We build fixtured tightening equipment for vehicle plants and line builders, and need an electric nutrunner spindle for wheel and chassis joints.
It is bolted to a moving fixture plate, often in a row, and runs from our existing controller.

1. Tighten to 350 N m, sustain 100 N m, and turn at 220 rpm, both ways.
2. Drive sockets of up to 1 kg by a 3/4 inch square to ISO 1174.
3. The square gives way by 50 mm under spring load and comes back in any attitude. At rest its tip stands at least 145 mm ahead of the plate.
4. Spindles stand side by side at 63 mm centres. Across the row there is 145 mm, with the connector pointing back.
5. At most 650 mm behind the plate, connector included, and 10 kg.
6. The plate is 16 mm thick, with a 50 H7 bore, four M8 clearance holes at ±33.5 and ±14.5 mm, and two 8 mm dowels 36 mm either side of the centre.
7. Report torque from a sensor, not from motor current, and give a second angle signal besides the motor's own.
8. The controller supplies a 560 V link with 25 A peak, and 12 V; it talks on RS-485 and holds the emergency stop. One cable with a 19-pole round plug carries everything.
9. The connector can be aimed through at least 300 degrees about the spindle's axis and 340 about a second axis, then locked, without overwinding the leads.
10. Oil mist and dust, but no wash-down.
11. Motor, gears and electronics can be exchanged with hand tools.
12. 800 a year. This is a premium product: reliability and service come before price.
13. We are a precision gear and spindle shop. We cannot grind internal teeth after hardening, and fitters assemble at benches.

**Design reasoning**

**What 63 mm centres leave**

The row spacing rules everything. I make the body 62 mm wide, which leaves 1 mm between neighbours. A motor beside the gears would fit only across the row and need another gear train, so motor, gears, sensor and output lie on one axis and the spindle grows in length instead.

Across the row there is more room. The front sections therefore have round ends on an 86 mm circle and four slanted flats that come in to the 62 mm waist. The fixture's screw pattern fits in those ends, and so do four M6 tie screws that draw the sections together.

The worst load is 350 N m at the square. The fixture dowels can take its reaction alone: 350 / 0.072 = 4.9 kN each, or 97 N/mm² of shear in an 8 mm pin, where mild steel yields at about 140.

**Motor speed against gear ratio**

A frameless servo motor of 56 mm diameter and 132 mm length fits a 62 mm tube with a 3 mm wall. It gives 9.2 N m peak, 2.6 N m rated and 11,000 rpm from the controller's 560 V and 25 A.

The ratio has a narrow window. Three stages of 4 to 1 make 64, and 220 rpm would then take 14,080 rpm. Three of 3.5 to 1 make 42.9, and 350 N m would take 350 / (42.9 × 0.9) = 9.1 N m. With its magnets 60 K warmer the motor gives an estimated 8.6 N m. I choose 3.5 × 3.5 × 4 = 49. That takes 10,780 rpm and 7.9 N m at 350 N m, and 2.3 N m at 100 N m.

**Three stages in one ring gear**

Two stages of 7 to 1 would be shorter. In the same 60-tooth ring of module 0.8 they need a 10-tooth sun with a 6 mm root. At 50 N m its shear is 16 × 50,000 / (π × 6³) = 1,180 N/mm², so it fails. The 20-tooth sun of a 4 to 1 stage has a 14 mm root and sees 162 N/mm² at 87.5 N m.

The last stage has two rows of four planets. Its sun force is 87.5 / 0.008 = 10.9 kN, or 1.37 kN for each of eight planets if they share equally. A fifth planet in a row would thin the carrier's webs from 16 to 9 mm at the rim, so I stay at four. Each planet turns separately on caged needles, on a pin held at both ends. The carriers float, and with them the two suns they hold, to help the sharing.

Suns, planets and carriers are 16MnCr5, cut soft and case-hardened. The ring cannot be treated so, because we cannot grind its teeth afterwards. It is broached from 42CrMo4 already tempered to 32 HRC, and nitrided by an outside firm, without a quench. One straight broach serves all three stages.

**Torque measured where nothing turns**

Gauges on the output shaft would need slip rings or telemetry. I measure the ring gear's reaction instead. The ring is held against rotation only by a thin stainless tube, splined into the front piece, and is guided with 0.08 mm play in the guide plate and motor flange.

The reaction is the output torque less the motor's, about 342 N m. In a 35 by 31 mm tube that gives 106 N/mm² of shear, or roughly 0.7 mm/m of strain at 45 degrees. Friction in the guides is the price, and calibration has to show how much it matters. A magnetic ring on the rotor and a Hall pick-up give the second angle signal.

**A square that gives way by 50 mm**

The shaft's splined head slides in a drive sleeve while its 25 mm shank runs in a bronze bush. The head is 22 mm long and stays engaged at both ends of travel: 25 kN on 35 teeth gives about 24 N/mm². Twisting stress is about 240 N/mm² at the square's root and 127 N/mm² where the shank is hollow; through-hardened 42CrMo4 yields in shear at about 430. Fatigue at the square's 1 mm root radius and cross hole must still be worked out.

The spring lies inside the shaft, so it adds no length. At about 1.17 N/mm it pushes with 30 N at rest and 89 N fully in. Pointing upward, shaft and socket weigh about 14 N, which leaves 16 N at rest to overcome the friction of wiper and bush. A cross-pinned guide takes the spring's thrust into the drive sleeve. Two 6807 bearings pass it to the front piece, past the gears.

**Getting the signals past the motor**

The stator fills the tube, so the sensor cable runs outside it in a 15 mm stainless tube between two covers. The sensor board lies in a pocket of the gear housing under the front cover, behind a foam gasket and a bulkhead. It amplifies and digitises the torque signal, counts the angle pick-up and talks on RS-485.

The covers are moulded in glass-filled nylon, since ribs, bosses and lead ways then come with the shape. The housings are turned 6061 aluminium with milled flats, holes and pockets. These need no dedicated tools.

**One nut for two swivels**

A fixed connector cannot follow different cable routes. Two hollow heads, gravity die cast in A356, turn about the spindle's axis and about a second axis 80 degrees from it. A lock spindle through both is drawn up by one nut. At 3 N m it pulls 3 / (0.2 × 0.006) = 2.5 kN and clamps both swivels by friction; separate clamps would need two settings.

Flats key the spindle to its anchor and the washer to the spindle, so turning a head cannot slacken the nut. Pins limit the swivels to 345 and 380 degrees. The leads pass beside the spindle, which wears a PTFE sleeve.

**Assembly and service**

The motor is closed and tested as a module. Its flange is screwed to a ring in the tube and its shield is held by a ring nut, so neither turns against the leads. The drive sleeve, torque tube and housings go onto the front piece. The loaded carriers follow, with a shim picked for 0.4 to 0.6 mm of end float, then the motor and the tie screws.

The swivel is built aside with its leads threaded through. Plugs and earth lugs are joined before it slides home. The covers and cable tube go on as one, and the spring, shaft and nose come last. A lock ring keeps the output bearings in while the nose is off.

If the nose shared the four mounting screws, changing the output shaft would release the spindle from its plate, and it could drop on the fitter. So the M8 screws clamp a separate 9 mm mounting ring on the plate, and the nose is held to that ring by four M4 screws. At 3 N m they pull 3 / (0.2 × 0.004) = 3.75 kN each, or 15 kN together. The nose's collar is notched round the M8 heads: these are tightened with the nose in place, which centres the ring.

**Check against the brief**

- **Torque and speed:** not shown yet. The margins are thin: the warm motor should reach 379 N m, 8% above 350, and 220 rpm takes 10,780 of its 11,000 rpm. Both must be measured warm before release; a shortfall needs another motor. Lasting 100 N m is to be tested for heat.
- **Square, socket and return:** the square is met at 19.05 mm. The return has 30 N against 14 N of weight at its weakest point; with the friction of wiper and bush it is to be tested.
- **Travel and reach:** met, 50 mm, and 161 mm ahead of the plate where 145 are asked.
- **Row spacing:** met at 62 mm, with the connector aimed across the row. Across the row the worst case is 130 of 145 mm with the connector pointing back.
- **Length:** met, 583 of 650 mm behind the plate with the connector straight back.
- **Mass:** open. The estimate of 9.2 kg is only 8% under the limit of 10; to be summed piece by piece and weighed.
- **Plate and controller interfaces:** the plate's is met, with a 49.94 mm neck for the 50 H7 bore and screws and dowels at the given places. The 560 V, 25 A, 12 V, RS-485 and 19 poles are provided for; pin layout, resolver and protocol are still to be agreed with the buyer.
- **Torque and angle signals:** provided; accuracy to be tested.
- **Aiming:** the range is met, 345 and 380 degrees against 300 and 340. The lock's hold against the cable's pull and the winding of the leads are to be tested.
- **Oil mist and dust:** to be tested. O-rings close the front sections, the rear housing and the first swivel, but the motor tube's ends and the connector rely on sealant between metal faces, and the second swivel closes face on face without a seal.
- **Exchange with hand tools:** met by module. The nose and the output shaft come off with the spindle still bolted to its plate by the mounting ring.
- **Reliability:** no proof so far. Tooth strength and needle life, with unequal sharing, have to be calculated before release.
- **Price:** not costed.

Other weak spots remain. At rest the shaft's two guides are only 26 mm apart between centres, with the tip 90 mm ahead of the bush's centre, so side load needs a test. The earth screw's blind hole leaves about 1.4 mm of casting in the first head, so its boss must be raised. The board's regulator runs near an estimated 110 °C; its losses and cooling need a calculation. There is no brake, and the buyer must say whether the spindle may coast after an emergency stop.

design.py (build123d, millimetres) builds the pieces and their assembly, and ends with product, the parts list, where each made piece names the folder of its shop programs. Its other words: bodies: what moves as one, the first standing still; joins: how the copies of a body hold; joints: a tree, each at 0 in the pose drawn; holds_by: the pair that keeps a setting, or hand, or load; stops: copies that meet at the end of a range; couples: gears, screws, belts and cables; springs: their two ends; cables: drawn only; order: each copy with the way it comes from, and how far; show: about six seconds of the product at work; stands: false if it is held, hung or bolted down; mounted: what a wall, door or bench holds; planet: wheels on a carrier; yearly: how many are made in a year; spec: the ratings, loads, sizes and flows of such a product; drives: what moves each axis; tools: tool points with their payload. Part 1 of 4:

FILE: design.py
"""Fixtured electric tightening spindle: 62 mm wide, 350 N m, 50 mm spring travel, 3/4 inch square.

The spindle's own frame has z along its axis toward the nose, z = 0 at the mounting face, and x toward the cable tube.
A turned piece has its origin in its front face. Axis 4 of the swivel has a frame of its own, with x toward the jack.
"""
from functools import cache
from math import acos, asin, cos, degrees, hypot, pi, radians, sin, tan

from build123d import *


# ---------------------------------------------------------------- fits
EDGE = 0.4  # lead-in on ends, shoulders and mouths
SLIP = 0.06  # off a pilot
RUN = 0.08  # off a running journal
PRESS = 0.05  # on a pressed bush
SOFT_PRESS = 0.1  # on or in a PTFE tube
PIN_PRESS = 0.02  # off the reamed hole of an m6 pin
GRIP = 0.01  # under or over a pressed bearing ring
CLEAR = {2.5: 2.9, 3: 3.4, 4: 4.5, 6: 7, 8: 8.8}  # clearance holes
PITCH = {2.5: 0.45, 3: 0.5, 4: 0.7, 5: 0.8, 6: 1, 8: 1.25}  # metric coarse
FINE = 1  # pitch of the housing threads
RELIEF = 2  # width of a thread relief
COUNTERSUNK_HEAD = 2.24  # of an ISO 10642 screw, in diameters

# ---------------------------------------------------------------- lengths and stations along the axis
SQUARE_L, SHANK_OUT, NOSE_L, FLANGE_T = 22, 55, 75, 9
FIXTURE_T, DRAW = 16, 0.3  # the fixture plate, and how much shorter the neck is than plate and mounting ring, so that the mounting screws clamp the plate
NECK_L = FIXTURE_T - DRAW
FRONT_L, SENSOR_L, PLATE_L, GEARBOX_L = 35, 45, 14, 67
MOTOR_FLANGE_T, MOTOR_FLANGE_L, TUBE_L, COLLAR_L, REAR_L, HEAD_L = 8, 26, 238, 4, 56, 39
TRAVEL = 50
Z_FLANGE = NECK_L + FLANGE_T
Z_NOSE = Z_FLANGE + NOSE_L
Z_TIP = Z_NOSE + SHANK_OUT + SQUARE_L
Z_SENSOR = -FRONT_L
Z_PLATE = Z_SENSOR - SENSOR_L
Z_GEARBOX = Z_PLATE - PLATE_L
Z_MOTOR_FLANGE = Z_GEARBOX - GEARBOX_L
Z_TUBE = Z_MOTOR_FLANGE - MOTOR_FLANGE_L
Z_COLLAR = Z_TUBE - TUBE_L
Z_REAR = Z_COLLAR - COLLAR_L
Z_HEAD = Z_REAR - REAR_L

# ---------------------------------------------------------------- flat-sided stack
WAIST_D, ENDS_D, FLAT_ANGLE = 62, 86, 18
MOUNT_M, TIE_M, TIE_X, TIE_Y = 8, 6, 33.5, 14.5  # the tie screws' heads pass outside the motor tube
TIES = [(sx * TIE_X, sy * TIE_Y) for sx, sy in ((1, 1), (-1, 1), (-1, -1), (1, -1))]
MOUNT_SCREW_L, TIE_SCREW_L, SCALLOP_D = 40, 150, 13.4
MOUNT_THREAD_L = 17.5
DOWEL_X, DOWEL_D, DOWEL_IN = 36, 5, 6  # clocking dowels, opposite the cable tube
DOWEL_HOLE = DOWEL_IN + 1
FIXTURE_DOWEL_D, FIXTURE_DOWEL_HOLE = 8, 10  # ISO 2338 8 m6 dowels of the fixture plate
SPIGOT_D, SPIGOT_L = 47, 6
REGISTER_D, REGISTER_L, REGISTER_DEEP, SEAL_EDGE = 58.5, 3, 3.8, 0.2
REGISTER_ORING = (56, 1)  # squeezed 20% under each register
ORING = (44, 1.5)  # squeezed 20% on the two front spigots
ORING_GROOVE_DEPTH, ORING_GROOVE_W = 1.2, 2

# ---------------------------------------------------------------- nose and telescope
SQUARE, SQUARE_ROOT_R, PIN_HOLE_D, PIN_HOLE_AT = 19.05, 1, 6, 10.3  # ISO 1174-2 driving square, 3/4 inch
SHOULDER_EDGE, SHOULDER_SWEEP = 0.3, 64  # the chamfer on the shoulder behind each flat, which runs out at the square's corners
CENTRE_HOLE_D = 5
SHANK_D = 25
NOSE_D, NOSE_TIP_D, NOSE_TIP_L, NOSE_CONE_L = 47, 42, 15, 7
NECK_D = 50  # pilot for the 50 H7 bore of the fixture plate
NECK_GROOVE_D, NECK_GROOVE_W = 49, 4
NOSE_COLLAR_D, NOSE_COLLAR_T, MOUNT_SCALLOP_D = 68, 5, 14.5  # the collar is notched round the mounting screws' heads
NOSE_SCREW_M, NOSE_SCREW_L, NOSE_SCREW_R = 4, 12, 29.7  # they hold the nose to the mounting ring
MOUNT_RING_PLAY = 0.2  # round the neck, which centres the ring
NOSE_BORE_D, NOSE_WEB_D, NOSE_WEB_T = 41, 27, 2
WIPER = (SHANK_D, 33, 5)
BUSH_D, BUSH_L = 30, 16
SLEEVE_D, SLEEVE_MOUTH_D, SLEEVE_AHEAD, SLEEVE_BEHIND = 37, 30.1, 3.5, 4  # the mouth lets the stop ring in past the shank
SLEEVE_BARREL_D, SLEEVE_COLLAR_L, SPLINE_HEAD_L = 35, 9.5, 22
STOP_RING = (26.6, 31.4, 1.2)  # bore, outside, thickness
SPRING_D, SPRING_WIRE, SPRING_COILS, SPRING_FREE = 13.2, 1.6, 36, 152
SPRING_BORE_D, SPRING_BORE_L = 14, 76
GUIDE_D, GUIDE_L, GUIDE_FLANGE_D, GUIDE_FLANGE_T = 9, 62, 26, 6
CROSS_PIN = (1.8, 3, 36)  # takes the spring's thrust past the gears
SHAFT_L = Z_TIP - TRAVEL
Z_STOP_RING = TRAVEL + SPLINE_HEAD_L
Z_SLEEVE = Z_STOP_RING + SLEEVE_AHEAD

# ---------------------------------------------------------------- bearings and seals: bore, outside, width
OUTPUT_BEARING = (35, SPIGOT_D, 7)  # 6807
FRONT_BEARING = (15, 32, 9)  # 6002
REAR_BEARING = (12, 28, 8)  # 6001
NARROW_CAGE = (5, 8, 10)  # needle roller and cage assembly
WIDE_CAGE = (6, 9, 8)  # two in each wide planet
THRUST_WASHER = (25, 42, 1)  # AS 2542
SHIM = (19, 26, 1.2)  # DIN 988; picked in steps of 0.1, to leave the three carriers 0.4 to 0.6 of end float in all, so that the thrust washers stay on their hubs
LIP_SEAL = (16, 24, 5)
OUTPUT_CLIP = (43.2, 47.8, 1.5)  # SB 47, without lugs
SLEEVE_CLIP = (34.2, 38.8, 1.5)  # SW 35, without lugs
BEARING_CLIP = (27.3, 33.7, 1.2)  # DIN 472 32
MAGNET_CLIP = (17, 21.8, 1.2)  # DIN 471 18
RING_CLIP = (46.2, 50.8, 1.5)  # SB 50, without lugs
SWIVEL_CLIP = (40.7, 49.5, 1.75)  # DIN 472 47
CLIP_GROOVE_W = {1.2: 1.3, 1.5: 1.6, 1.75: 1.85}
Z_OUTPUT_CLIP = -SPIGOT_L - OUTPUT_CLIP[2]
Z_OUTPUT_BEARINGS = Z_OUTPUT_CLIP - 2 * OUTPUT_BEARING[2]
SLEEVE_L = Z_SLEEVE - Z_OUTPUT_BEARINGS + SLEEVE_BEHIND

# ---------------------------------------------------------------- gearing: 3.5, 3.5 and 4 to 1
# Every planet turns by itself on caged needles, on a pin that is held at both ends. Carriers and suns float, and so share the load.
MODULE, PRESSURE_ANGLE, BACKLASH = 0.8, 20, 0.06
RING_TEETH, SUN_TEETH, OUTPUT_SUN_TEETH = 60, 24, 20
PLANET_TEETH, OUTPUT_PLANET_TEETH = (RING_TEETH - SUN_TEETH) // 2, (RING_TEETH - OUTPUT_SUN_TEETH) // 2
STAGE_RATIO, OUTPUT_RATIO = 1 + RING_TEETH / SUN_TEETH, 1 + RING_TEETH / OUTPUT_SUN_TEETH
ORBIT, OUTPUT_ORBIT = MODULE * (SUN_TEETH + PLANET_TEETH) / 2, MODULE * (OUTPUT_SUN_TEETH + OUTPUT_PLANET_TEETH) / 2
SUN_TURN, OUTPUT_SUN_TURN = 180 / SUN_TEETH, 180 / OUTPUT_SUN_TEETH  # a gap faces each planet
PLANETS, OUTPUT_PLANETS, OUTPUT_ROWS = 3, 4, 2
NARROW_W, WIDE_W, END_PLAY, NEEDLE_PLAY = NARROW_CAGE[2], 2 * WIDE_CAGE[2], 0.2, 0.03
CARRIER_D, REAR_CHEEK_T, FRONT_CHEEK_T, CARRIER_HUB_L, CARRIER_BORE = 45.8, 3.2, 6.4, 0.9, 21.4
WEB_T, OUTPUT_CHEEK_T, OUTPUT_BORE, CARRIER_SHANK_D, SHANK_ROOT = 4, 6, 18.5, 25.5, 1.5
WINDOW_ROOM, WINDOW_R, WINDOW_FLOOR, SUN_ROOM = 1.4, 2, 5, 0.8
TOOTH_BEVEL_H, TOOTH_BEVEL_L = 2 * MODULE, 0.8  # a planet's tooth ends clear the window's round corners, so that it runs on its end faces
LONG_PIN_L, DRIFT_D = 45, 5
SPLINE_TIP, SPLINE_GAP = 0.5, 0.65  # in modules: a sun's teeth are turned down where they enter its carrier, and leave a shoulder
DRIVE_TEETH, ANCHOR_TEETH = 35, 47  # splines of the drive sleeve and of the torsion tube's front end
MOTOR_MODULE, MOTOR_TEETH = 0.6, 18
STUB_L, STUB_BORE, STUB_BORE_L = 19, 16, 64
RING_D, RING_ROOM_D, RING_TIP = 55, 55.7, 0.8  # RING_TIP: addendum of the inner teeth, in modules
TORSION_D, TORSION_BORE, TORSION_TEETH_L, ANCHOR_L = 35, 31, 8, 14
TORSION_RUN_IN, TORSION_FLARE_D = 5, 41
GAUGE = (5, 7, 0.2)
END_WASHER_D, END_WASHER_BORE, END_WASHER_T = 54, 22, 1
CLIP_ROOM_D, CLIP_ROOM_L = 44, 5
NARROW_WINDOW = (MODULE * (PLANET_TEETH + 2) + WINDOW_ROOM, NARROW_W + 2 * END_PLAY)
WIDE_WINDOW = (MODULE * (OUTPUT_PLANET_TEETH + 2) + WINDOW_ROOM, WIDE_W + 2 * END_PLAY)
CARRIER_L = REAR_CHEEK_T + NARROW_WINDOW[1] + FRONT_CHEEK_T
Z_WASHER = Z_MOTOR_FLANGE - MOTOR_FLANGE_T + END_WASHER_T
Z_CARRIER_1 = Z_WASHER + END_PLAY + CARRIER_L
Z_CARRIER_2 = Z_CARRIER_1 + THRUST_WASHER[2] + END_PLAY + CARRIER_L
Z_OUTPUT_CARRIER_END = Z_CARRIER_2 + THRUST_WASHER[2] + END_PLAY
Z_WINDOW_1, Z_WINDOW_2 = Z_CARRIER_1 - FRONT_CHEEK_T, Z_CARRIER_2 - FRONT_CHEEK_T
Z_WINDOWS_3 = [Z_OUTPUT_CARRIER_END + row * (WEB_T + WIDE_WINDOW[1]) for row in range(OUTPUT_ROWS, 0, -1)]
Z_STUB = -GUIDE_FLANGE_T - SHIM[2]
OUTPUT_CARRIER_L = Z_STUB - Z_OUTPUT_CARRIER_END
RING_L, RING_PLAY = 100, 0.3
Z_RING = Z_WASHER + 0.1 + RING_L
Z_ANCHOR = Z_OUTPUT_BEARINGS - CLIP_ROOM_L - 1
TORSION_L = Z_ANCHOR - Z_RING + TORSION_TEETH_L
Z_GAUGES = -54

# ---------------------------------------------------------------- motor
# Neither end turns against the stator: the flange is screwed to a ring in the tube, and a ring nut holds the clocked shield.
TUBE_THREAD, THREAD_L, FLANGE_PILOT_L, SHIELD_PILOT_L = 58, 10, 4, 20
ANCHOR_RING_T, ANCHOR_RING_GAP, ANCHOR_RING_BORE, ANCHOR_THREAD_L = 5.5, 0.5, 38.5, 6.5
MOTOR_SCREW_M, MOTOR_SCREW_L, MOTOR_SCREW_R, MOTOR_COUNTERBORE = 4, 20, 23.4, 7.5
CLOCK_PIN_D, CLOCK_PIN_L, CLOCK_SLOT_W, CLOCK_SLOT_L = 2.5, 6, 2.6, 4.5
ANCHOR_PIN_WAY_D = 3  # the pin stands free in it wherever the thread starts, and only the thread bears the motor screws' pull
SHIELD_FLANGE_D, SHIELD_FLANGE_T, COLLAR_GAP, SPANNER_HOLE_D, SPANNER_HOLE_R, SPANNER_HOLE_L = 56.8, 3, 0.2, 3, 28, 2.5
STATOR_D, STATOR_BORE, STATOR_L, STATOR_SEAT_L, TUBE_REAR_BORE = 56, 31, 132, 159, 54
SLOTS, SLOT_DEPTH, SLOT_W = 12, 7, 5
WINDING_D, WINDING_BORE, WINDING_FRONT, WINDING_REAR = 48, 33, 13, 26  # the end turns keep 4 of air ahead, and 3 or more round them
ROTOR_D, MAGNET_T, MAGNET_SLEEVE_T, POLES, ROTOR_SHAFT_D = 30, 3, 0.3, 4, 18
INPUT_SUN_L, INPUT_TEETH_L, MOTOR_SPLINE_L, MOTOR_NECK_D = 22.5, 11, 14, 9
POLE_RING = (FRONT_BEARING[0] + SLIP, 25, 6)
SEAL_WEB_D, SEAL_WEB_T, POLE_ROOM_D, FLANGE_HUB_D, FLANGE_HUB_L = 20, 1.5, 28, 38, 5
PICKUP_M, PICKUP_SEAT_D, PICKUP_SEAT_X, PICKUP_THREAD_L, PICKUP_GAP = 5, 8, 30, 8, 1
SHIELD_HUB_D, SHIELD_HUB_L, SHIELD_SPIGOT_L, SHIELD_CAVITY_D, SHIELD_WEB_D, SHIELD_WEB_T = 32.4, 21, 20, 41, 20, 2
WAVE_GAP = 2
RESOLVER_D, RESOLVER_L, RESOLVER_ROTOR_D, RESOLVER_BORE = 26.5, 16, 14, 6.35  # size 10
CLAMP_THREAD, CLAMP_L, CLAMP_BORE, CLAMP_SLOT_W, CLAMP_SLOT_DEPTH = 28, 5.5, 23, 3, 1.5
ROTOR_NUT_M, ROTOR_THREAD_L = 5, 9
LEAD_HOLE_D, LEAD_HOLE_R, LEAD_ANGLES = 4, 18.4, (150, 180, 210, 90)
LEAD_LINER = (2.6, LEAD_HOLE_D + SOFT_PRESS, 17)
EARTH_M, EARTH_Y, EARTH_DEPTH = 3, -17.3, 6
Z_ROTOR = Z_WINDOW_1
Z_POLE_RING = Z_ROTOR - INPUT_SUN_L
Z_FRONT_BEARING = Z_POLE_RING - POLE_RING[2]
Z_SEAL = Z_WASHER - END_WASHER_T - 0.5
Z_PICKUP = Z_POLE_RING - POLE_RING[2] / 2
Z_ANCHOR_RING = Z_TUBE - FLANGE_PILOT_L - ANCHOR_RING_GAP
Z_MOTOR_SCREWS = Z_ANCHOR_RING - ANCHOR_RING_T + MOTOR_SCREW_L
Z_STATOR = Z_TUBE - STATOR_SEAT_L + STATOR_L
Z_SHIELD_SEAT = Z_COLLAR + THREAD_L + RELIEF
Z_RING_NUT = Z_SHIELD_SEAT - SHIELD_FLANGE_T
Z_CLOCK_PINS = (Z_ANCHOR_RING - ANCHOR_RING_T / 2, Z_COLLAR + SHIELD_PILOT_L - CLOCK_PIN_D)
Z_SHIELD = Z_COLLAR + SHIELD_PILOT_L + SHIELD_HUB_L
Z_REAR_BEARING = Z_SHIELD - 2
Z_RESOLVER = Z_REAR_BEARING - REAR_BEARING[2] - WAVE_GAP - SHIELD_WEB_T
Z_CLAMP = Z_RESOLVER - RESOLVER_L
Z_CAVITY = Z_CLAMP - CLAMP_L - 0.5
SHIELD_L = Z_SHIELD - Z_REAR + SHIELD_SPIGOT_L
ROTOR_L = Z_ROTOR - Z_CLAMP + ROTOR_THREAD_L

# ---------------------------------------------------------------- rear housing, cable tube and its caps
HOUSING_SCREW_M, HOUSING_SCREW_L, HOUSING_SCREW_AT, HOUSING_SCREW_SUNK = 4, 10, 14, 0.4
HOUSING_SCREW_ANGLES = (180, 25, -25)  # the last two lie under the rear socket
SHIELD_SPIGOT_D, SHIELD_ORING, SHIELD_ORING_AT = 50, (47, 1.5), 1.5  # the ring seals ahead of all screw holes
SOCKET_WALL, SOCKET_SCREW_UP, SOCKET_SCREW_AT, SOCKET_SCREW_L = 2.4, 18, 5.5, 12
SPOT_FACE_D, SPOT_FACE_DEPTH, SOCKET_THREAD_END = 4, 7.4, 16  # below the socket's flank; each thread starts on a flat and runs through the wall
SOCKET_CORNER_R = SOCKET_WALL / 2  # inside
HARNESS_WAY_D, HARNESS_WAY_AT = 8, 31
HARNESS_SEAL = (2.4, 9, 7)  # squeezed 15% in the harness's way
CABLE_TUBE_D, CABLE_TUBE_WALL, CABLE_TUBE_X, CABLE_TUBE_IN, CABLE_TUBE_PLAY = 15, 1, 44, 8, 1.6
COVER_WALL, COVER_DRAFT, COVER_TOP, COVER_RIB = 2, 1.5, 54, 1.4
COVER_M, COVER_SCREW_L, COVER_COUNTERBORE, COVER_BOSS_D = 3, 8, 6, 8.6
CAP_L, CAP_W, CAP_EAVES_X, CAP_NOSE_X, CAP_SLOPE_L, CAP_SKIRT_L = 163, 25, 46, 48, 40, 28
CAP_SCREW_Y, CAP_SCREW_SEAT, CAP_SCREW_DEPTH = 6.5, 45.5, 8
SOCKET_TAIL_X, SOCKET_SLOPE_L, SOCKET_L = 46.5, 50, REAR_L - 0.5
LEAD_WAY_D, LEAD_WAY_W = 6, 10
LEAD_SEAL = (1.5, 6.8, 8)  # squeezed 15% in the gauge lead's way
GASKET_T, GASKET_GAP, GASKET_ANGLES, GASKET_BARS, CAP_PAD_D = 1.5, 1, (16.5, 13.3), (3, 6.5), 5.5  # the cap's two pads set the squeeze
NOTCH_W, NOTCH_TOP, NOTCH_R, GROMMET_L, GROMMET_LIP, GROMMET_SQUEEZE = 8, 50, 2.5, 4, 0.6, 0.25  # in the cap's bulkhead
GROMMET_X, GROMMET_Y, HARNESS_D, PICKUP_LEAD_D = 47.5, 1.6, HARNESS_SEAL[0], 1.4
Z_CAP = Z_SENSOR - 6
GASKET_L = Z_CAP - Z_MOTOR_FLANGE + MOTOR_FLANGE_T - 0.5
Z_BULKHEAD = Z_CAP - GASKET_L + GASKET_BARS[1] / 2
Z_CAP_SCREWS = Z_PLATE - PLATE_L / 2
Z_CABLE_TUBE = Z_CAP - CAP_L + CABLE_TUBE_IN
CABLE_TUBE_L = Z_CABLE_TUBE - Z_REAR + CABLE_TUBE_IN - CABLE_TUBE_PLAY
BOARD_L, BOARD_W, BOARD_T, BOARD_X, BOARD_M, BOARD_HOLE_D = 60, 18, 1.6, 36.5, 2.5, 2.7
BOARD_HOLES, BOARD_BOSS_D, BOARD_SCREW_DEPTH = (-19, 19), 5.5, 5.5
BOARD_POCKET, BOARD_POCKET_R, BOARD_POCKET_X = (19.5, 62), 3, 35
BOARD_PLUGS = {"bridge": (-26.2, 0), "harness": (26.2, 4), "pick-up": (26.2, -4.4)}
Z_BOARD = Z_GEARBOX - GEARBOX_L / 2

# ---------------------------------------------------------------- swivel; S_ sizes run along axis 4, T_ sizes along the jack
SWIVEL_TILT, SWIVEL_AT = 10, 15
HEAD_TURN, JACK_TURN = -FLAT_ANGLE, 20
HEAD_STRAIGHT, HEAD_END_D, HEAD_END_R, HEAD_CROWN, HEAD_WALL = 20, 58.5, 6, 1.5, 4.5
SWIVEL_NECK_D, SWIVEL_NECK_L, SWIVEL_BORE, SWIVEL_WEB_L, HEAD_BORE_L = 55, 13, 40, 13, 13.5
PIN_ROOM_D, PIN_ROOM_L, PIN_WAY_D, PIN_WAY_ANGLE = 50, 8, 3.5, -FLAT_ANGLE  # the two stop pins meet inside the neck
NECK_ORING, NECK_ORING_AT = (52, 1.5), 1.5
THRUST_BORE, THRUST_FLANGE_T, THRUST_PAST_WEB, EAR_L, EAR_W = 29, 2, 5.5, 11, 22
RIB_T, RIB_PLAY, RIB_X, RIB_BELOW = 3.5, 0.7, -11, 14  # the first head's two ribs, which turn the thrust sleeve by its ear
EARTH_BOSS, EARTH_BOSS_D, EARTH_BOSS_BELOW = (-2, -12), 8, 29.5  # in the first head
STOP_PIN_D, STOP_PIN_L, STOP_PIN_R, STOP_PIN_OUT = 3, 10, 23, 3.5
TRUNK_D, TRUNK_BLEND, WIRE_WAY_D = 35, 2, 20.5
RING_SLEEVE_D, SWIVEL_SPIGOT_D, SWIVEL_SPIGOT_L, SLEEVE_WEB_T, SLEEVE_PLAY = 36, 32, 5.5, 4, 0.3
SLEEVE_CORE_D = 33.5
S_SLEEVE, S_JACK, S_TOP, S_EAR = 33, 62, 70.5, -17
S_WEB = S_SLEEVE + SWIVEL_SPIGOT_L
S_ELBOW = S_WEB + SLEEVE_WEB_T + SWIVEL_SPIGOT_L
SKIRT_L = SWIVEL_SPIGOT_L - 0.2
SLOT_R, SLOT_WIDTH, SLOT_DEEP, SLOT_SWEEP = 13, 3.4, 3.5, 188
ELBOW_D, ELBOW_TOP_D, ELBOW_BULGE_D, ELBOW_ROOF = 33, 20, 28.5, 3
BARREL_ROOT_D, BARREL_D, JACK_SPIGOT_D, JACK_WAY_D = 19, 32, 22, 14
WIRE_BUSH_BORE, WIRE_BUSH_L, WIRE_BUSH_FLANGE = 12, 20, (20, 1)
T_JACK, JACK_SPIGOT_L = 18.6, 11
LOCK_D, LOCK_M, LOCK_HEAD_D, LOCK_HEAD_T, LOCK_THREAD_L, LOCK_RELIEF_W = 8, 6, 11, 2.2, 7.5, 1.5
LOCK_RUN_OUT = 2 * PITCH[LOCK_M]  # the nut is tapped so far past the spindle's tip, and clamps before its thread ends
LOCK_FLATS, LOCK_FLATS_L = 6, 8  # one pair keys the spindle in the ear, the other keys the washer, so that no turn of the head reaches the nut
LOCK_SLACK = 4  # pushed in so far, the spindle's head passes the ear
LOCK_SLEEVE = (LOCK_D - SOFT_PRESS, 10, 65)  # the leads wind on it
WASHER_D, WASHER_T, WASHER_HUB_D, WASHER_HUB_L = 19, 1.5, 13, 2.5
CUP_D, CUP_L, CUP_FLOOR_T, CUP_PLAY = 11, 12.5, 3, 0.1  # the washer's cup hides the thread from the leads
NUT_D, NUT_HEAD_T, NUT_SLEEVE_D, NUT_SLEEVE_L, NUT_KEY, NUT_KEY_DEPTH = 12, 4, 8.5, 6.5, 5, 3
S_NUT = S_TOP + WASHER_T + NUT_HEAD_T
S_LOCK = S_NUT - NUT_KEY_DEPTH - LOCK_RUN_OUT
LOCK_L = S_LOCK - S_EAR + LOCK_HEAD_T
JACK_D, JACK_SHELL_L, JACK_BODY_L, JACK_PLAIN_L, JACK_KNURL_L, JACK_LIP_L = 34, 16, 2, 9, 22, 2.5
JACK_HOLES, JACK_HOLE_AT, JACK_SCREW_M, JACK_SCREW_L = 8, 6, 3, 6
JACK_BORE = 29
HEAD_SWING = 180 - degrees(2 * asin(STOP_PIN_D / 2 / STOP_PIN_R))
SLEEVE_SWING = SLOT_SWEEP / 2 + degrees((SLOT_WIDTH - STOP_PIN_D) / 2 / SLOT_R)

SWIVEL = Pos(0, 0, -SWIVEL_AT) * Rot(0, 90 + SWIVEL_TILT, 0)  # axis 4 in the first head's frame
JACK = Pos(T_JACK, 0, S_JACK) * Rot(0, 90, 0)  # the jack's seat in the second head's frame
LOW = (Align.CENTER, Align.CENTER, Align.MIN)


# ---------------------------------------------------------------- sketches
def polar(r, angle):
    return r * cos(radians(angle)), r * sin(radians(angle))


def tip_d(teeth, module=MODULE):
    return module * (teeth + 2)


def spline_bore(teeth, module=MODULE):
    """The bore that an inner spline is broached from."""
    return module * (teeth - 2 * RING_TIP)


def profile(start, *steps, bore=False, edge=EDGE, ends=(EDGE, EDGE)):
    """Corners (diameter, z) of a turned surface, from its front to its rear. A step is (diameter, z where it ends),
    with two diameters for a cone. Every corner that stands proud is chamfered; an end of 0 is left sharp."""
    way, corners, z = (-1 if bore else 1), [], start
    steps = [(*(d if isinstance(d, tuple) else (d, d)), end) for d, end in steps]
    for k, (front, rear, end) in enumerate(steps):
        before = ends[0] if k == 0 else min(edge, way * (front - steps[k - 1][1]) / 2) * (z - end > 2 * edge)
        after = ends[1] if k == len(steps) - 1 else min(edge, way * (rear - steps[k + 1][0]) / 2)
        corners += [(front - 2 * way * before, z), (front, z - before)] if before > 0.09 else [(front, z)]
        corners += [(rear, end + after), (rear - 2 * way * after, end)] if after > 0.09 else [(rear, end)]
        z = end
    return [c for k, c in enumerate(corners) if k == 0 or hypot(c[0] - corners[k - 1][0], c[1] - corners[k - 1][1]) > 1e-6]


def half(corners, plane=Plane.XZ):
    """The half section between a profile and the axis."""
    with BuildSketch(plane) as sketch:
        with BuildLine():
            Polyline((0, corners[0][1]), *[(d / 2, z) for d, z in corners], (0, corners[-1][1]), close=True)
        make_face()
    return sketch.sketch


def groove(d, front, width, to):
    """The section of a groove of floor diameter d, open toward the diameter `to`."""
    with BuildSketch(Plane.XZ) as sketch:
        with Locations(((d + to) / 4, front - width / 2)):
            Rectangle(abs(d - to) / 2, width)
    return sketch.sketch


def o_ring_groove(seat_d, front):
    """The groove that squeezes a 1.5 cord by 20% in a bore of seat_d."""
    return seat_d - 2 * ORING_GROOVE_DEPTH, front, ORING_GROOVE_W


def clip_groove(clip, front=None, rear=None, inside=True):
    """The groove of a retaining ring that bears on the flank at `front` or at `rear`."""
    width = CLIP_GROOVE_W[clip[2]]
    return clip[1] if inside else clip[0], rear + width if front is None else front, width


def tooth_flanks(teeth, module=MODULE, inner=False, gap=1.25):
    """For each tooth its two flanks, as points from root to tip and back; inner: the gaps of an inner gear, `gap` modules past its pitch circle."""
    pitch = module * teeth / 2
    base = pitch * cos(radians(PRESSURE_ANGLE))
    root, tip = (spline_bore(teeth, module) / 2 - 0.1, pitch + gap * module) if inner else (pitch - 1.25 * module, pitch + module)

    def involute(r):
        angle = acos(min(base / r, 1))
        return tan(angle) - angle

    thickness = pi * module / 2 + (BACKLASH if inner else -BACKLASH)
    start = max(root, base)
    radii = [root] * (root < base) + [start, (start + tip) / 2, tip]
    spread = [degrees(thickness / 2 / pitch + involute(pitch) - involute(r)) for r in radii]
    return [[[polar(r, 360 * k / teeth + side * a) for r, a in zip(radii, spread)][::-side] for side in (-1, 1)] for k in range(teeth)]


@cache
def toothed(teeth, module=MODULE, inner=False, turn=0, gap=1.25):
    """An involute gear or spline, with a tooth on the x axis before it is turned."""
    flanks = tooth_flanks(teeth, module, inner, gap)
    edges = []
    for (up, down), (following, _) in zip(flanks, flanks[1:] + flanks[:1]):
        edges += [Edge.make_line(*up[:2]), Edge.make_line(*down[-2:])] if len(up) > 3 else []
        edges += [Edge.make_three_point_arc(*up[-3:]), Edge.make_line(up[-1], down[0]), Edge.make_three_point_arc(*down[:3])]
        edges += [Edge.make_line(down[-1], following[0])]
    return Face(Wire(edges)).rotate(Axis.Z, turn)


def gaps(teeth, z, module=MODULE, turn=0):
    """What the hob takes from a blank, in the plane at z."""
    with BuildSketch(Plane.XY.offset(z)) as sketch:
        Circle(tip_d(teeth, module) / 2 + 1)
        add(toothed(teeth, module, turn=turn), mode=Mode.SUBTRACT)
    return sketch.sketch


def stack_corners(ends_d=ENDS_D):
    """One side of the stack: the flats' outer ends and the points where they leave the round waist."""
    corner = 90 - FLAT_ANGLE - degrees(acos(WAIST_D / ends_d))
    return [polar(ends_d / 2, corner), polar(WAIST_D / 2, 90 - FLAT_ANGLE), polar(WAIST_D / 2, 90 + FLAT_ANGLE), polar(ends_d / 2, 180 - corner)]


def stack_outline():
    """The four flats and the waist, reaching past the turned ends."""
    a, b, c, d = stack_corners(ENDS_D + 20)
    with BuildSketch() as sketch:
        with BuildLine():
            Polyline((a[0], 0), a, b)
            ThreePointArc(b, (0, WAIST_D / 2), c)
            Polyline(c, d, (d[0], 0))
            mirror(about=Plane.XZ)
        make_face()
    return sketch.sketch


def holes(plane, spots, d, depth, point=False):
    """Holes into the face that `plane` lies in; point: they end in a drill's cone."""
    corners = [(0, 0), (d / 2, 0), (d / 2, -depth), (0, -depth - point * d / 2 * tan(radians(20)))]
    hole = Solid.revolve(Face(Wire.make_polygon([(r, 0, z) for r, z in corners])), 360, Axis.Z)
    return [plane.location * Pos(*spot) * hole for spot in spots]


def tapped(plane, spots, m, depth):
    """Blind threads, and their core holes two pitches deeper."""
    return holes(plane, spots, m, depth) + holes(plane, spots, m - PITCH[m], depth + 2 * PITCH[m], point=True)


def countersunk(plane, m, depth):
    """A clearance hole for a countersunk screw whose head lies in `plane`."""
    head = COUNTERSUNK_HEAD * m
    return plane.location * Solid.revolve(half([(head + 2, 1), (CLEAR[m], (CLEAR[m] - head) / 2), (CLEAR[m], -depth)]).face(), 360, Axis.Z)


def lead_in(plane, d, inside=False):
    """What a chamfer takes from the end of a spigot, or the mouth of a bore, that lies in `plane`."""
    way = 1 if inside else -1
    corners = [(d / 2 + way * 2 * EDGE, 0, EDGE), (d / 2 - way * EDGE, 0, EDGE), (d / 2 - way * EDGE, 0, -2 * EDGE)]
    return plane.location * Solid.revolve(Face(Wire.make_polygon(corners)), 360, Axis.Z)


def front_face(z):
    return Plane.XY.offset(z)


def rear_face(z):
    return Plane((0, 0, z), x_dir=(1, 0, 0), z_dir=(0, 0, -1))


def side_face(r, z=0, angle=0):
    """A plane square to a radius; its x runs round the axis and its y along it."""
    return Plane((*polar(r, angle), z), x_dir=(*polar(1, angle + 90), 0), z_dir=(*polar(1, angle), 0))


# ---------------------------------------------------------------- nose and telescope
SHAFT_OUTSIDE = profile(0, (SHANK_D, SPLINE_HEAD_L - SHAFT_L), (tip_d(DRIVE_TEETH), -SHAFT_L), ends=(1.5, 0.8))
SHAFT_BORE = profile(SPRING_BORE_L - SHAFT_L, (SPRING_BORE_D, -SHAFT_L), bore=True, ends=(0, 0.8))
PIN_HOLE_MOUTHS = [side_face(SQUARE / 2, PIN_HOLE_AT - SQUARE_L, angle) for angle in (0, 180)]


def make_output_shaft():
    with BuildPart() as part:
        revolve(half(SHAFT_OUTSIDE))
        revolve(half(SHAFT_BORE), mode=Mode.SUBTRACT)
        revolve(half([(CENTRE_HOLE_D, 0), (0.01, -CENTRE_HOLE_D / 2 / tan(radians(30)))]), mode=Mode.SUBTRACT)
        for angle in range(0, 360, 90):
            with BuildSketch(Plane.XZ.rotated((0, 0, angle))):
                with Locations((SQUARE / 2, -SQUARE_L)):
                    RectangleRounded(SQUARE, 2 * SQUARE_L, SQUARE_ROOT_R, align=Align.MIN)
            extrude(amount=SHANK_D, both=True, mode=Mode.SUBTRACT)
            with BuildSketch(Plane.XZ.rotated((0, 0, angle - SHOULDER_SWEEP / 2))):
                with Locations((SHANK_D / 2, -SQUARE_L)):
                    RegularPolygon(SHOULDER_EDGE, 4)
            revolve(revolution_arc=SHOULDER_SWEEP, mode=Mode.SUBTRACT)
        chamfer(part.edges().group_by(Axis.Z)[-1].filter_by(GeomType.LINE), EDGE)
        add(holes(PIN_HOLE_MOUTHS[0], [(0, 0)], PIN_HOLE_D, SQUARE), mode=Mode.SUBTRACT)
        add([lead_in(mouth, PIN_HOLE_D, inside=True) for mouth in PIN_HOLE_MOUTHS], mode=Mode.SUBTRACT)
        extrude(gaps(DRIVE_TEETH, -SHAFT_L), SPLINE_HEAD_L, mode=Mode.SUBTRACT)
    return part.part


Z_BUSH = Z_NOSE - WIPER[2]
NOSE_SPIGOT_L = SPIGOT_L - DRAW
NOSE_OUTSIDE = profile(Z_NOSE, (NOSE_TIP_D, Z_NOSE - NOSE_TIP_L), ((NOSE_TIP_D, NOSE_D), Z_NOSE - NOSE_TIP_L - NOSE_CONE_L), (NOSE_D, Z_FLANGE + NOSE_COLLAR_T),
                       (NOSE_COLLAR_D, Z_FLANGE), (NECK_D - SLIP, 0), (SPIGOT_D - SLIP, -NOSE_SPIGOT_L), ends=(1, EDGE))
NOSE_BORE = profile(Z_NOSE, (WIPER[1], Z_BUSH), (BUSH_D, Z_BUSH - BUSH_L), (NOSE_WEB_D, Z_BUSH - BUSH_L - NOSE_WEB_T), (NOSE_BORE_D, -NOSE_SPIGOT_L), bore=True)
NOSE_SEAL = o_ring_groove(SPIGOT_D, (ORING_GROOVE_W - SPIGOT_L) / 2)
NECK_GROOVE = (NECK_GROOVE_D, Z_FLANGE, NECK_GROOVE_W)
FIXTURE_DOWELS = [(DOWEL_X, 0), (-DOWEL_X, 0)]
NOSE_SCREWS = [polar(NOSE_SCREW_R, angle) for angle in range(45, 360, 90)]


def make_nose_sleeve():
    """Its origin lies in the mounting face."""
    with BuildPart() as part:
        revolve(half(NOSE_OUTSIDE))
        extrude(stack_outline(), Z_NOSE, both=True, mode=Mode.INTERSECT)
        revolve(half(NOSE_BORE), mode=Mode.SUBTRACT)
        revolve(groove(*NOSE_SEAL, SPIGOT_D), mode=Mode.SUBTRACT)
        revolve(groove(*NECK_GROOVE, NECK_D), mode=Mode.SUBTRACT)
        for spots, d in ((TIES, MOUNT_SCALLOP_D), (NOSE_SCREWS, CLEAR[NOSE_SCREW_M])):
            add(holes(front_face(Z_FLANGE + NOSE_COLLAR_T), spots, d, NOSE_COLLAR_T), mode=Mode.SUBTRACT)
    return part.part


MOUNT_RING_OUTSIDE = profile(0, (ENDS_D, -FLANGE_T))
MOUNT_RING_BORE = profile(0, (NECK_D + MOUNT_RING_PLAY, -FLANGE_T), bore=True)


def make_mounting_ring():
    """It takes the mounting screws, and holds the spindle to its plate while the nose is off."""
    with BuildPart() as part:
        revolve(half(MOUNT_RING_OUTSIDE))
        extrude(stack_outline(), FLANGE_T, dir=(0, 0, -1), mode=Mode.INTERSECT)
        revolve(half(MOUNT_RING_BORE), mode=Mode.SUBTRACT)
        for spots, d in ((TIES, CLEAR[MOUNT_M]), (FIXTURE_DOWELS, FIXTURE_DOWEL_D), (NOSE_SCREWS, NOSE_SCREW_M)):
            add(holes(front_face(0), spots, d, FLANGE_T), mode=Mode.SUBTRACT)
    return part.part


BUSH_OUTSIDE = profile(0, (BUSH_D + PRESS, -BUSH_L))
BUSH_BORE = profile(0, (SHANK_D + 2 * PRESS, -BUSH_L), bore=True)  # pressing in closes it by half of this


def make_guide_bush():
    with BuildPart() as part:
        revolve(half(BUSH_OUTSIDE))
        revolve(half(BUSH_BORE), mode=Mode.SUBTRACT)
    return part.part


SLEEVE_SHOULDER = Z_OUTPUT_CLIP - Z_SLEEVE
SLEEVE_OUTSIDE = profile(0, (SLEEVE_BARREL_D, SLEEVE_SHOULDER + SLEEVE_COLLAR_L), (SLEEVE_D, SLEEVE_SHOULDER), (OUTPUT_BEARING[0] + GRIP, -SLEEVE_L))
SLEEVE_BORE = profile(0, (SLEEVE_MOUTH_D, -SLEEVE_AHEAD - 0.1), (spline_bore(DRIVE_TEETH), -SLEEVE_L), bore=True, ends=(0.6, 1))
SLEEVE_STOP_GROOVE = clip_groove(STOP_RING, front=STOP_RING[2] - SLEEVE_AHEAD)
Z_CROSS_PIN = -GUIDE_FLANGE_T / 2
SLEEVE_CLIP_GROOVE = clip_groove(SLEEVE_CLIP, rear=Z_OUTPUT_BEARINGS - Z_SLEEVE - SLEEVE_CLIP[2], inside=False)


def make_drive_sleeve():
    with BuildPart() as part:
        revolve(half(SLEEVE_OUTSIDE))
        revolve(half(SLEEVE_BORE), mode=Mode.SUBTRACT)
        revolve(groove(*SLEEVE_CLIP_GROOVE, SLEEVE_D), mode=Mode.SUBTRACT)
        revolve(groove(*SLEEVE_STOP_GROOVE, SHANK_D), mode=Mode.SUBTRACT)
        add(holes(side_face(SLEEVE_D, Z_CROSS_PIN - Z_SLEEVE), [(0, 0)], CROSS_PIN[1], 2 * SLEEVE_D), mode=Mode.SUBTRACT)
        extrude(toothed(DRIVE_TEETH, inner=True), SLEEVE_L, dir=(0, 0, -1), mode=Mode.SUBTRACT)
    return part.part


GUIDE_OUTSIDE = profile(0, (GUIDE_D, -GUIDE_L), (GUIDE_FLANGE_D, -GUIDE_L - GUIDE_FLANGE_T), ends=(1.5, EDGE))
SPRING_L = TRAVEL + SPRING_BORE_L


def make_spring_guide():
    with BuildPart() as part:
        revolve(half(GUIDE_OUTSIDE))
        add(holes(side_face(GUIDE_FLANGE_D, Z_CROSS_PIN - GUIDE_L), [(0, 0)], CROSS_PIN[1], 2 * GUIDE_FLANGE_D), mode=Mode.SUBTRACT)
    return part.part


def make_spring():
    with BuildPart() as part:
        with BuildSketch():
            Circle(SPRING_D / 2)
            Circle(SPRING_D / 2 - SPRING_WIRE, mode=Mode.SUBTRACT)
        extrude(amount=SPRING_L)
    return part.part


# ---------------------------------------------------------------- stack
CLOCKING = [(-DOWEL_X, 0)]
FRONT_OUTSIDE = profile(0, (ENDS_D, -FRONT_L), (SPIGOT_D - SLIP, -FRONT_L - SPIGOT_L))
FRONT_BORE = profile(0, (SPIGOT_D, Z_OUTPUT_BEARINGS), (CLIP_ROOM_D, Z_OUTPUT_BEARINGS - CLIP_ROOM_L), (spline_bore(ANCHOR_TEETH), -FRONT_L - SPIGOT_L), bore=True, ends=(1, EDGE))
FRONT_SEAL = o_ring_groove(SPIGOT_D, NOSE_SEAL[1] - FRONT_L)
FRONT_CLIP_GROOVE = clip_groove(OUTPUT_CLIP, rear=Z_OUTPUT_CLIP)


def make_front_piece():
    with BuildPart() as part:
        revolve(half(FRONT_OUTSIDE))
        extrude(stack_outline(), FRONT_L + SPIGOT_L, dir=(0, 0, -1), mode=Mode.INTERSECT)
        revolve(half(FRONT_BORE), mode=Mode.SUBTRACT)
        revolve(groove(*FRONT_SEAL, SPIGOT_D), mode=Mode.SUBTRACT)
        revolve(groove(*FRONT_CLIP_GROOVE, CLIP_ROOM_D), mode=Mode.SUBTRACT)
        extrude(toothed(ANCHOR_TEETH, inner=True), FRONT_L + SPIGOT_L, dir=(0, 0, -1), mode=Mode.SUBTRACT)
        add(tapped(front_face(0), TIES, MOUNT_M, MOUNT_THREAD_L), mode=Mode.SUBTRACT)
        add(holes(front_face(0), TIES, TIE_M, FRONT_L), mode=Mode.SUBTRACT)
        add(holes(front_face(0), FIXTURE_DOWELS, FIXTURE_DOWEL_D, FIXTURE_DOWEL_HOLE + 1, point=True), mode=Mode.SUBTRACT)
        add(holes(rear_face(-FRONT_L), CLOCKING, DOWEL_D - PIN_PRESS, DOWEL_HOLE, point=True), mode=Mode.SUBTRACT)
    return part.part


SENSOR_OUTSIDE = profile(0, (ENDS_D, -SENSOR_L))
SENSOR_BORE = profile(0, (SPIGOT_D, Z_RING + RING_PLAY - Z_SENSOR), (RING_ROOM_D, REGISTER_DEEP - SENSOR_L), (REGISTER_D, -SENSOR_L), bore=True, edge=SEAL_EDGE, ends=(1, EDGE))


def make_transducer_housing():
    with BuildPart() as part:
        revolve(half(SENSOR_OUTSIDE))
        extrude(stack_outline(), SENSOR_L, dir=(0, 0, -1), mode=Mode.INTERSECT)
        revolve(half(SENSOR_BORE), mode=Mode.SUBTRACT)
        add(holes(front_face(0), TIES, CLEAR[TIE_M], SENSOR_L), mode=Mode.SUBTRACT)
        for face in (front_face(0), rear_face(-SENSOR_L)):
            add(holes(face, CLOCKING, DOWEL_D, DOWEL_HOLE, point=True), mode=Mode.SUBTRACT)
        add(holes(side_face(ENDS_D / 2, Z_GAUGES - Z_SENSOR), [(0, 0)], LEAD_WAY_D, ENDS_D / 2), mode=Mode.SUBTRACT)
    return part.part


PLATE_OUTSIDE = profile(REGISTER_L, (REGISTER_D - SLIP, 0), (ENDS_D, -PLATE_L), (REGISTER_D - SLIP, -PLATE_L - REGISTER_L), ends=(SEAL_EDGE, SEAL_EDGE))
PLATE_BORE = profile(REGISTER_L, (RING_D + RUN, -PLATE_L - REGISTER_L), bore=True)
CAP_SCREWS = [(CAP_SCREW_Y, 0), (-CAP_SCREW_Y, 0)]


def make_guide_plate():
    with BuildPart() as part:
        revolve(half(PLATE_OUTSIDE))
        extrude(stack_outline(), PLATE_L + REGISTER_L, both=True, mode=Mode.INTERSECT)
        revolve(half(PLATE_BORE), mode=Mode.SUBTRACT)
        add(holes(front_face(0), TIES, CLEAR[TIE_M], PLATE_L), mode=Mode.SUBTRACT)
        add(holes(front_face(0), CLOCKING, DOWEL_D - PIN_PRESS, PLATE_L), mode=Mode.SUBTRACT)
        add(tapped(side_face(ENDS_D / 2, Z_CAP_SCREWS - Z_PLATE), CAP_SCREWS, COVER_M, CAP_SCREW_DEPTH), mode=Mode.SUBTRACT)
    return part.part


GEARBOX_OUTSIDE = profile(0, (ENDS_D, -GEARBOX_L), (REGISTER_D - SLIP, -GEARBOX_L - REGISTER_L), ends=(EDGE, SEAL_EDGE))
GEARBOX_BORE = profile(0, (REGISTER_D, -REGISTER_DEEP), (RING_ROOM_D, -GEARBOX_L - REGISTER_L), bore=True, edge=SEAL_EDGE, ends=(EDGE, SEAL_EDGE))
BOARD_BOSSES = [(0, at) for at in BOARD_HOLES]


def make_gear_housing():
    with BuildPart() as part:
        revolve(half(GEARBOX_OUTSIDE))
        extrude(stack_outline(), GEARBOX_L + REGISTER_L, dir=(0, 0, -1), mode=Mode.INTERSECT)
        revolve(half(GEARBOX_BORE), mode=Mode.SUBTRACT)
        add(holes(front_face(0), TIES, CLEAR[TIE_M], GEARBOX_L), mode=Mode.SUBTRACT)
        for face, d in ((front_face(0), DOWEL_D), (rear_face(-GEARBOX_L), DOWEL_D - PIN_PRESS)):
            add(holes(face, CLOCKING, d, DOWEL_HOLE, point=True), mode=Mode.SUBTRACT)
        with BuildSketch(side_face(BOARD_POCKET_X, Z_BOARD - Z_GEARBOX)):
            RectangleRounded(*BOARD_POCKET, BOARD_POCKET_R)
        extrude(amount=ENDS_D / 2, mode=Mode.SUBTRACT)
        with BuildSketch(side_face(BOARD_POCKET_X, Z_BOARD - Z_GEARBOX)):
            with Locations(*BOARD_BOSSES):
                Circle(BOARD_BOSS_D / 2)
        extrude(amount=BOARD_X - BOARD_POCKET_X)
        add(tapped(side_face(BOARD_X, Z_BOARD - Z_GEARBOX), BOARD_BOSSES, BOARD_M, BOARD_SCREW_DEPTH), mode=Mode.SUBTRACT)
    return part.part


FLANGE_END = -MOTOR_FLANGE_L - FLANGE_PILOT_L - FLANGE_HUB_L
FLANGE_OUTSIDE = profile(0, (ENDS_D, -MOTOR_FLANGE_T), (WAIST_D, -MOTOR_FLANGE_L), (REGISTER_D - SLIP, -MOTOR_FLANGE_L - FLANGE_PILOT_L), (FLANGE_HUB_D, FLANGE_END))
FLANGE_BORE = profile(0, (REGISTER_D, -REGISTER_DEEP), (RING_D + RUN, -MOTOR_FLANGE_T), (LIP_SEAL[1], Z_SEAL - LIP_SEAL[2] - Z_MOTOR_FLANGE),
                      (SEAL_WEB_D, Z_SEAL - LIP_SEAL[2] - SEAL_WEB_T - Z_MOTOR_FLANGE), (POLE_ROOM_D, Z_FRONT_BEARING - Z_MOTOR_FLANGE),
                      (FRONT_BEARING[1], FLANGE_END), bore=True)
MOTOR_SCREWS = [polar(MOTOR_SCREW_R, angle) for angle in range(45, 360, 90)]
FLANGE_CLIP_GROOVE = clip_groove(BEARING_CLIP, rear=Z_FRONT_BEARING - FRONT_BEARING[2] - BEARING_CLIP[2] - Z_MOTOR_FLANGE)


def make_motor_flange():
    with BuildPart() as part:
        revolve(half(FLANGE_OUTSIDE))
        extrude(stack_outline(), -FLANGE_END, dir=(0, 0, -1), mode=Mode.INTERSECT)
        revolve(half(FLANGE_BORE), mode=Mode.SUBTRACT)
        revolve(groove(*FLANGE_CLIP_GROOVE, POLE_ROOM_D), mode=Mode.SUBTRACT)
        add(holes(front_face(0), TIES, CLEAR[TIE_M], MOTOR_FLANGE_T), mode=Mode.SUBTRACT)
        add(holes(front_face(-MOTOR_FLANGE_T), TIES, SCALLOP_D, MOTOR_FLANGE_L - MOTOR_FLANGE_T), mode=Mode.SUBTRACT)
        add(holes(front_face(0), CLOCKING, DOWEL_D, MOTOR_FLANGE_T), mode=Mode.SUBTRACT)
        add(holes(front_face(0), MOTOR_SCREWS, MOTOR_COUNTERBORE, Z_MOTOR_FLANGE - Z_MOTOR_SCREWS), mode=Mode.SUBTRACT)
        add(holes(front_face(0), MOTOR_SCREWS, CLEAR[MOTOR_SCREW_M], -FLANGE_END), mode=Mode.SUBTRACT)
        seat = side_face(PICKUP_SEAT_X, Z_PICKUP - Z_MOTOR_FLANGE)
        add(holes(seat.offset(2), [(0, 0)], PICKUP_SEAT_D, 2), mode=Mode.SUBTRACT)
        add(holes(seat, [(0, 0)], PICKUP_M, PICKUP_THREAD_L + 2), mode=Mode.SUBTRACT)
        add(holes(seat, [(0, 0)], PICKUP_M - PITCH[PICKUP_M], PICKUP_SEAT_X), mode=Mode.SUBTRACT)
    return part.part


# ---------------------------------------------------------------- transducer and gearing
TORSION_FLANGE = TORSION_TEETH_L - TORSION_L
TORSION_OUTSIDE = profile(0, (tip_d(ANCHOR_TEETH), -ANCHOR_L), ((tip_d(ANCHOR_TEETH), TORSION_D), -ANCHOR_L - TORSION_RUN_IN),
                          (TORSION_D, TORSION_FLANGE + TORSION_RUN_IN), ((TORSION_D, TORSION_FLARE_D + 2), TORSION_FLANGE), (tip_d(RING_TEETH), -TORSION_L))
TORSION_INSIDE = profile(0, (TORSION_BORE, TORSION_FLANGE + 1), ((TORSION_BORE, TORSION_FLARE_D), -TORSION_L), bore=True, ends=(EDGE, 0))


def make_torsion_tube():
    with BuildPart() as part:
        revolve(half(TORSION_OUTSIDE))
        revolve(half(TORSION_INSIDE), mode=Mode.SUBTRACT)
        extrude(gaps(ANCHOR_TEETH, 0), -ANCHOR_L - TORSION_RUN_IN, mode=Mode.SUBTRACT)
        extrude(gaps(RING_TEETH, -TORSION_L), TORSION_TEETH_L, mode=Mode.SUBTRACT)
    return part.part


RING_OUTSIDE = profile(0, (RING_D, -RING_L))
RING_BORE = profile(0, (spline_bore(RING_TEETH), -RING_L), bore=True, ends=(0.8, 0.8))
RING_GROOVE = clip_groove(RING_CLIP, front=-TORSION_TEETH_L)


def make_ring_gear():
    with BuildPart() as part:
        revolve(half(RING_OUTSIDE))
        revolve(half(RING_BORE), mode=Mode.SUBTRACT)
        revolve(groove(*RING_GROOVE, CARRIER_D), mode=Mode.SUBTRACT)
        extrude(toothed(RING_TEETH, inner=True), RING_L, dir=(0, 0, -1), mode=Mode.SUBTRACT)
    return part.part

OUTPUT_WINDOWS = [z - Z_STUB - WIDE_WINDOW[1] / 2 for z in Z_WINDOWS_3]
WINDOW_FRONT = Z_WINDOWS_3[0] - Z_STUB
CHEEK_FRONT = WINDOW_FRONT + OUTPUT_CHEEK_T
OUTPUT_PLANET_SPOTS = [polar(OUTPUT_ORBIT, 360 * k / OUTPUT_PLANETS) for k in range(OUTPUT_PLANETS)]
OUTPUT_CARRIER_OUTSIDE = profile(0, (tip_d(DRIVE_TEETH), -STUB_L), ((tip_d(DRIVE_TEETH), CARRIER_SHANK_D), -STUB_L - TORSION_RUN_IN), (CARRIER_SHANK_D, CHEEK_FRONT + SHANK_ROOT),
                                 ((CARRIER_SHANK_D, CARRIER_SHANK_D + 2 * SHANK_ROOT), CHEEK_FRONT), (CARRIER_D, -OUTPUT_CARRIER_L), ends=(0.8, EDGE))
OUTPUT_CARRIER_BORE = profile(WINDOW_FRONT + SUN_ROOM, (OUTPUT_BORE, -OUTPUT_CARRIER_L), bore=True, ends=(0, EDGE))


def windows(size, z, count):
    """The sections of a row of planet windows, which are cut from these outward."""
    with BuildSketch(*[side_face(WINDOW_FLOOR, z, 360 * k / count) for k in range(count)]) as sketch:
        RectangleRounded(*size, WINDOW_R)
    return sketch.sketch


def make_output_carrier():
    """A cage of three cheeks for two rows of planets; the pins end on shoulders, and can be driven out from the front."""
    with BuildPart() as part:
        revolve(half(OUTPUT_CARRIER_OUTSIDE))
        revolve(half(OUTPUT_CARRIER_BORE), mode=Mode.SUBTRACT)
        add(holes(front_face(0), [(0, 0)], STUB_BORE, STUB_BORE_L, point=True), mode=Mode.SUBTRACT)
        for z in OUTPUT_WINDOWS:
            extrude(windows(WIDE_WINDOW, z, OUTPUT_PLANETS), CARRIER_D / 2, mode=Mode.SUBTRACT)
        for d, depth in ((WIDE_CAGE[0] - PIN_PRESS, LONG_PIN_L), (DRIFT_D, OUTPUT_CARRIER_L + CHEEK_FRONT + SHANK_ROOT)):
            add(holes(rear_face(-OUTPUT_CARRIER_L), OUTPUT_PLANET_SPOTS, d, depth), mode=Mode.SUBTRACT)
        extrude(gaps(DRIVE_TEETH, 0), -STUB_L - TORSION_RUN_IN, mode=Mode.SUBTRACT)
    return part.part


def planet_outside(teeth, width):
    tip, face = tip_d(teeth), tip_d(teeth) - 2 * TOOTH_BEVEL_H
    return [(face, 0), (tip, -TOOTH_BEVEL_L), (tip, TOOTH_BEVEL_L - width), (face, -width)]


def planet_bore(cage, width):
    return profile(0, (cage[1] + NEEDLE_PLAY, -width), bore=True, ends=(0.3, 0.3))


def planet(teeth, cage, width):
    with BuildPart() as part:
        revolve(half(planet_outside(teeth, width)))
        revolve(half(planet_bore(cage, width)), mode=Mode.SUBTRACT)
        extrude(gaps(teeth, 0), -width, mode=Mode.SUBTRACT)
    return part.part


def make_wide_planet():
    return planet(OUTPUT_PLANET_TEETH, WIDE_CAGE, WIDE_W)


def make_narrow_planet():
    return planet(PLANET_TEETH, NARROW_CAGE, NARROW_W)


PLANET_SPOTS = [polar(ORBIT, 360 * k / PLANETS) for k in range(PLANETS)]
CARRIER_OUTSIDE = profile(CARRIER_HUB_L, (THRUST_WASHER[0] - 0.1, 0), (CARRIER_D, -CARRIER_L), ends=(0.2, EDGE))
CARRIER_WINDOW = -FRONT_CHEEK_T - NARROW_WINDOW[1] / 2
SPLINE_END = SUN_ROOM - FRONT_CHEEK_T
SUN_SPLINE_L = CARRIER_HUB_L - SPLINE_END


def carrier_bore(teeth):
    return profile(CARRIER_HUB_L, (spline_bore(teeth), SPLINE_END), (CARRIER_BORE, -CARRIER_L), bore=True)


def carrier(teeth):
    """A cage of two cheeks, splined for a sun of so many teeth; its hub centres the thrust washer, which lies on z = 0."""
    with BuildPart() as part:
        revolve(half(CARRIER_OUTSIDE))
        revolve(half(carrier_bore(teeth)), mode=Mode.SUBTRACT)
        extrude(toothed(teeth, inner=True, turn=180 / teeth, gap=SPLINE_GAP), CARRIER_L, both=True, mode=Mode.SUBTRACT)
        extrude(windows(NARROW_WINDOW, CARRIER_WINDOW, PLANETS), CARRIER_D / 2, mode=Mode.SUBTRACT)
        add(holes(front_face(0), PLANET_SPOTS, NARROW_CAGE[0] - PIN_PRESS, CARRIER_L), mode=Mode.SUBTRACT)
    return part.part


def make_carrier():
    return carrier(SUN_TEETH)


def make_middle_carrier():
    return carrier(OUTPUT_SUN_TEETH)


OUTPUT_SUN_L = Z_WINDOWS_3[0] - Z_CARRIER_2 - SPLINE_END
MIDDLE_SUN_L = Z_WINDOW_2 - Z_CARRIER_1 - SPLINE_END


def sun_outside(teeth, length):
    return profile(0, (tip_d(teeth), SUN_SPLINE_L - length), (MODULE * (teeth + 2 * SPLINE_TIP), -length), edge=0, ends=(0.6, EDGE))


def sun(teeth, length):
    with BuildPart() as part:
        revolve(half(sun_outside(teeth, length)))
        extrude(gaps(teeth, 0), -length, mode=Mode.SUBTRACT)
    return part.part


def make_output_sun():
    return sun(OUTPUT_SUN_TEETH, OUTPUT_SUN_L)


def make_middle_sun():
    return sun(SUN_TEETH, MIDDLE_SUN_L)


INPUT_SUN_OUTSIDE = profile(0, (tip_d(SUN_TEETH), -INPUT_TEETH_L), (LIP_SEAL[0], -INPUT_SUN_L), ends=(0.6, 0.6))
INPUT_SUN_BORE = profile(0, (spline_bore(MOTOR_TEETH, MOTOR_MODULE), -INPUT_SUN_L), bore=True)


def make_input_sun():
    with BuildPart() as part:
        revolve(half(INPUT_SUN_OUTSIDE))
        revolve(half(INPUT_SUN_BORE), mode=Mode.SUBTRACT)
        extrude(gaps(SUN_TEETH, 0), -INPUT_TEETH_L, mode=Mode.SUBTRACT)
        extrude(toothed(MOTOR_TEETH, MOTOR_MODULE, inner=True), INPUT_SUN_L, dir=(0, 0, -1), mode=Mode.SUBTRACT)
    return part.part


def make_end_washer():
    with BuildPart() as part:
        with BuildSketch():
            Circle(END_WASHER_D / 2)
            Circle(END_WASHER_BORE / 2, mode=Mode.SUBTRACT)
        extrude(amount=-END_WASHER_T)
    return part.part


# ---------------------------------------------------------------- motor
TUBE_OUTSIDE = profile(0, (WAIST_D, -TUBE_L))
TUBE_THREAD_FRONT = Z_ANCHOR_RING - Z_TUBE
TUBE_THREAD_END = TUBE_THREAD_FRONT - ANCHOR_THREAD_L
TUBE_BORE = profile(0, (REGISTER_D, TUBE_THREAD_FRONT), (TUBE_THREAD, TUBE_THREAD_END - RELIEF), (STATOR_D, -STATOR_SEAT_L), (TUBE_REAR_BORE, Z_SHIELD_SEAT - Z_TUBE),
                    (TUBE_THREAD, -TUBE_L), bore=True, ends=(0.2, 0.2))
TUBE_RELIEFS = [(TUBE_THREAD + 0.3, front, RELIEF) for front in (TUBE_THREAD_END, Z_SHIELD_SEAT - Z_TUBE)]
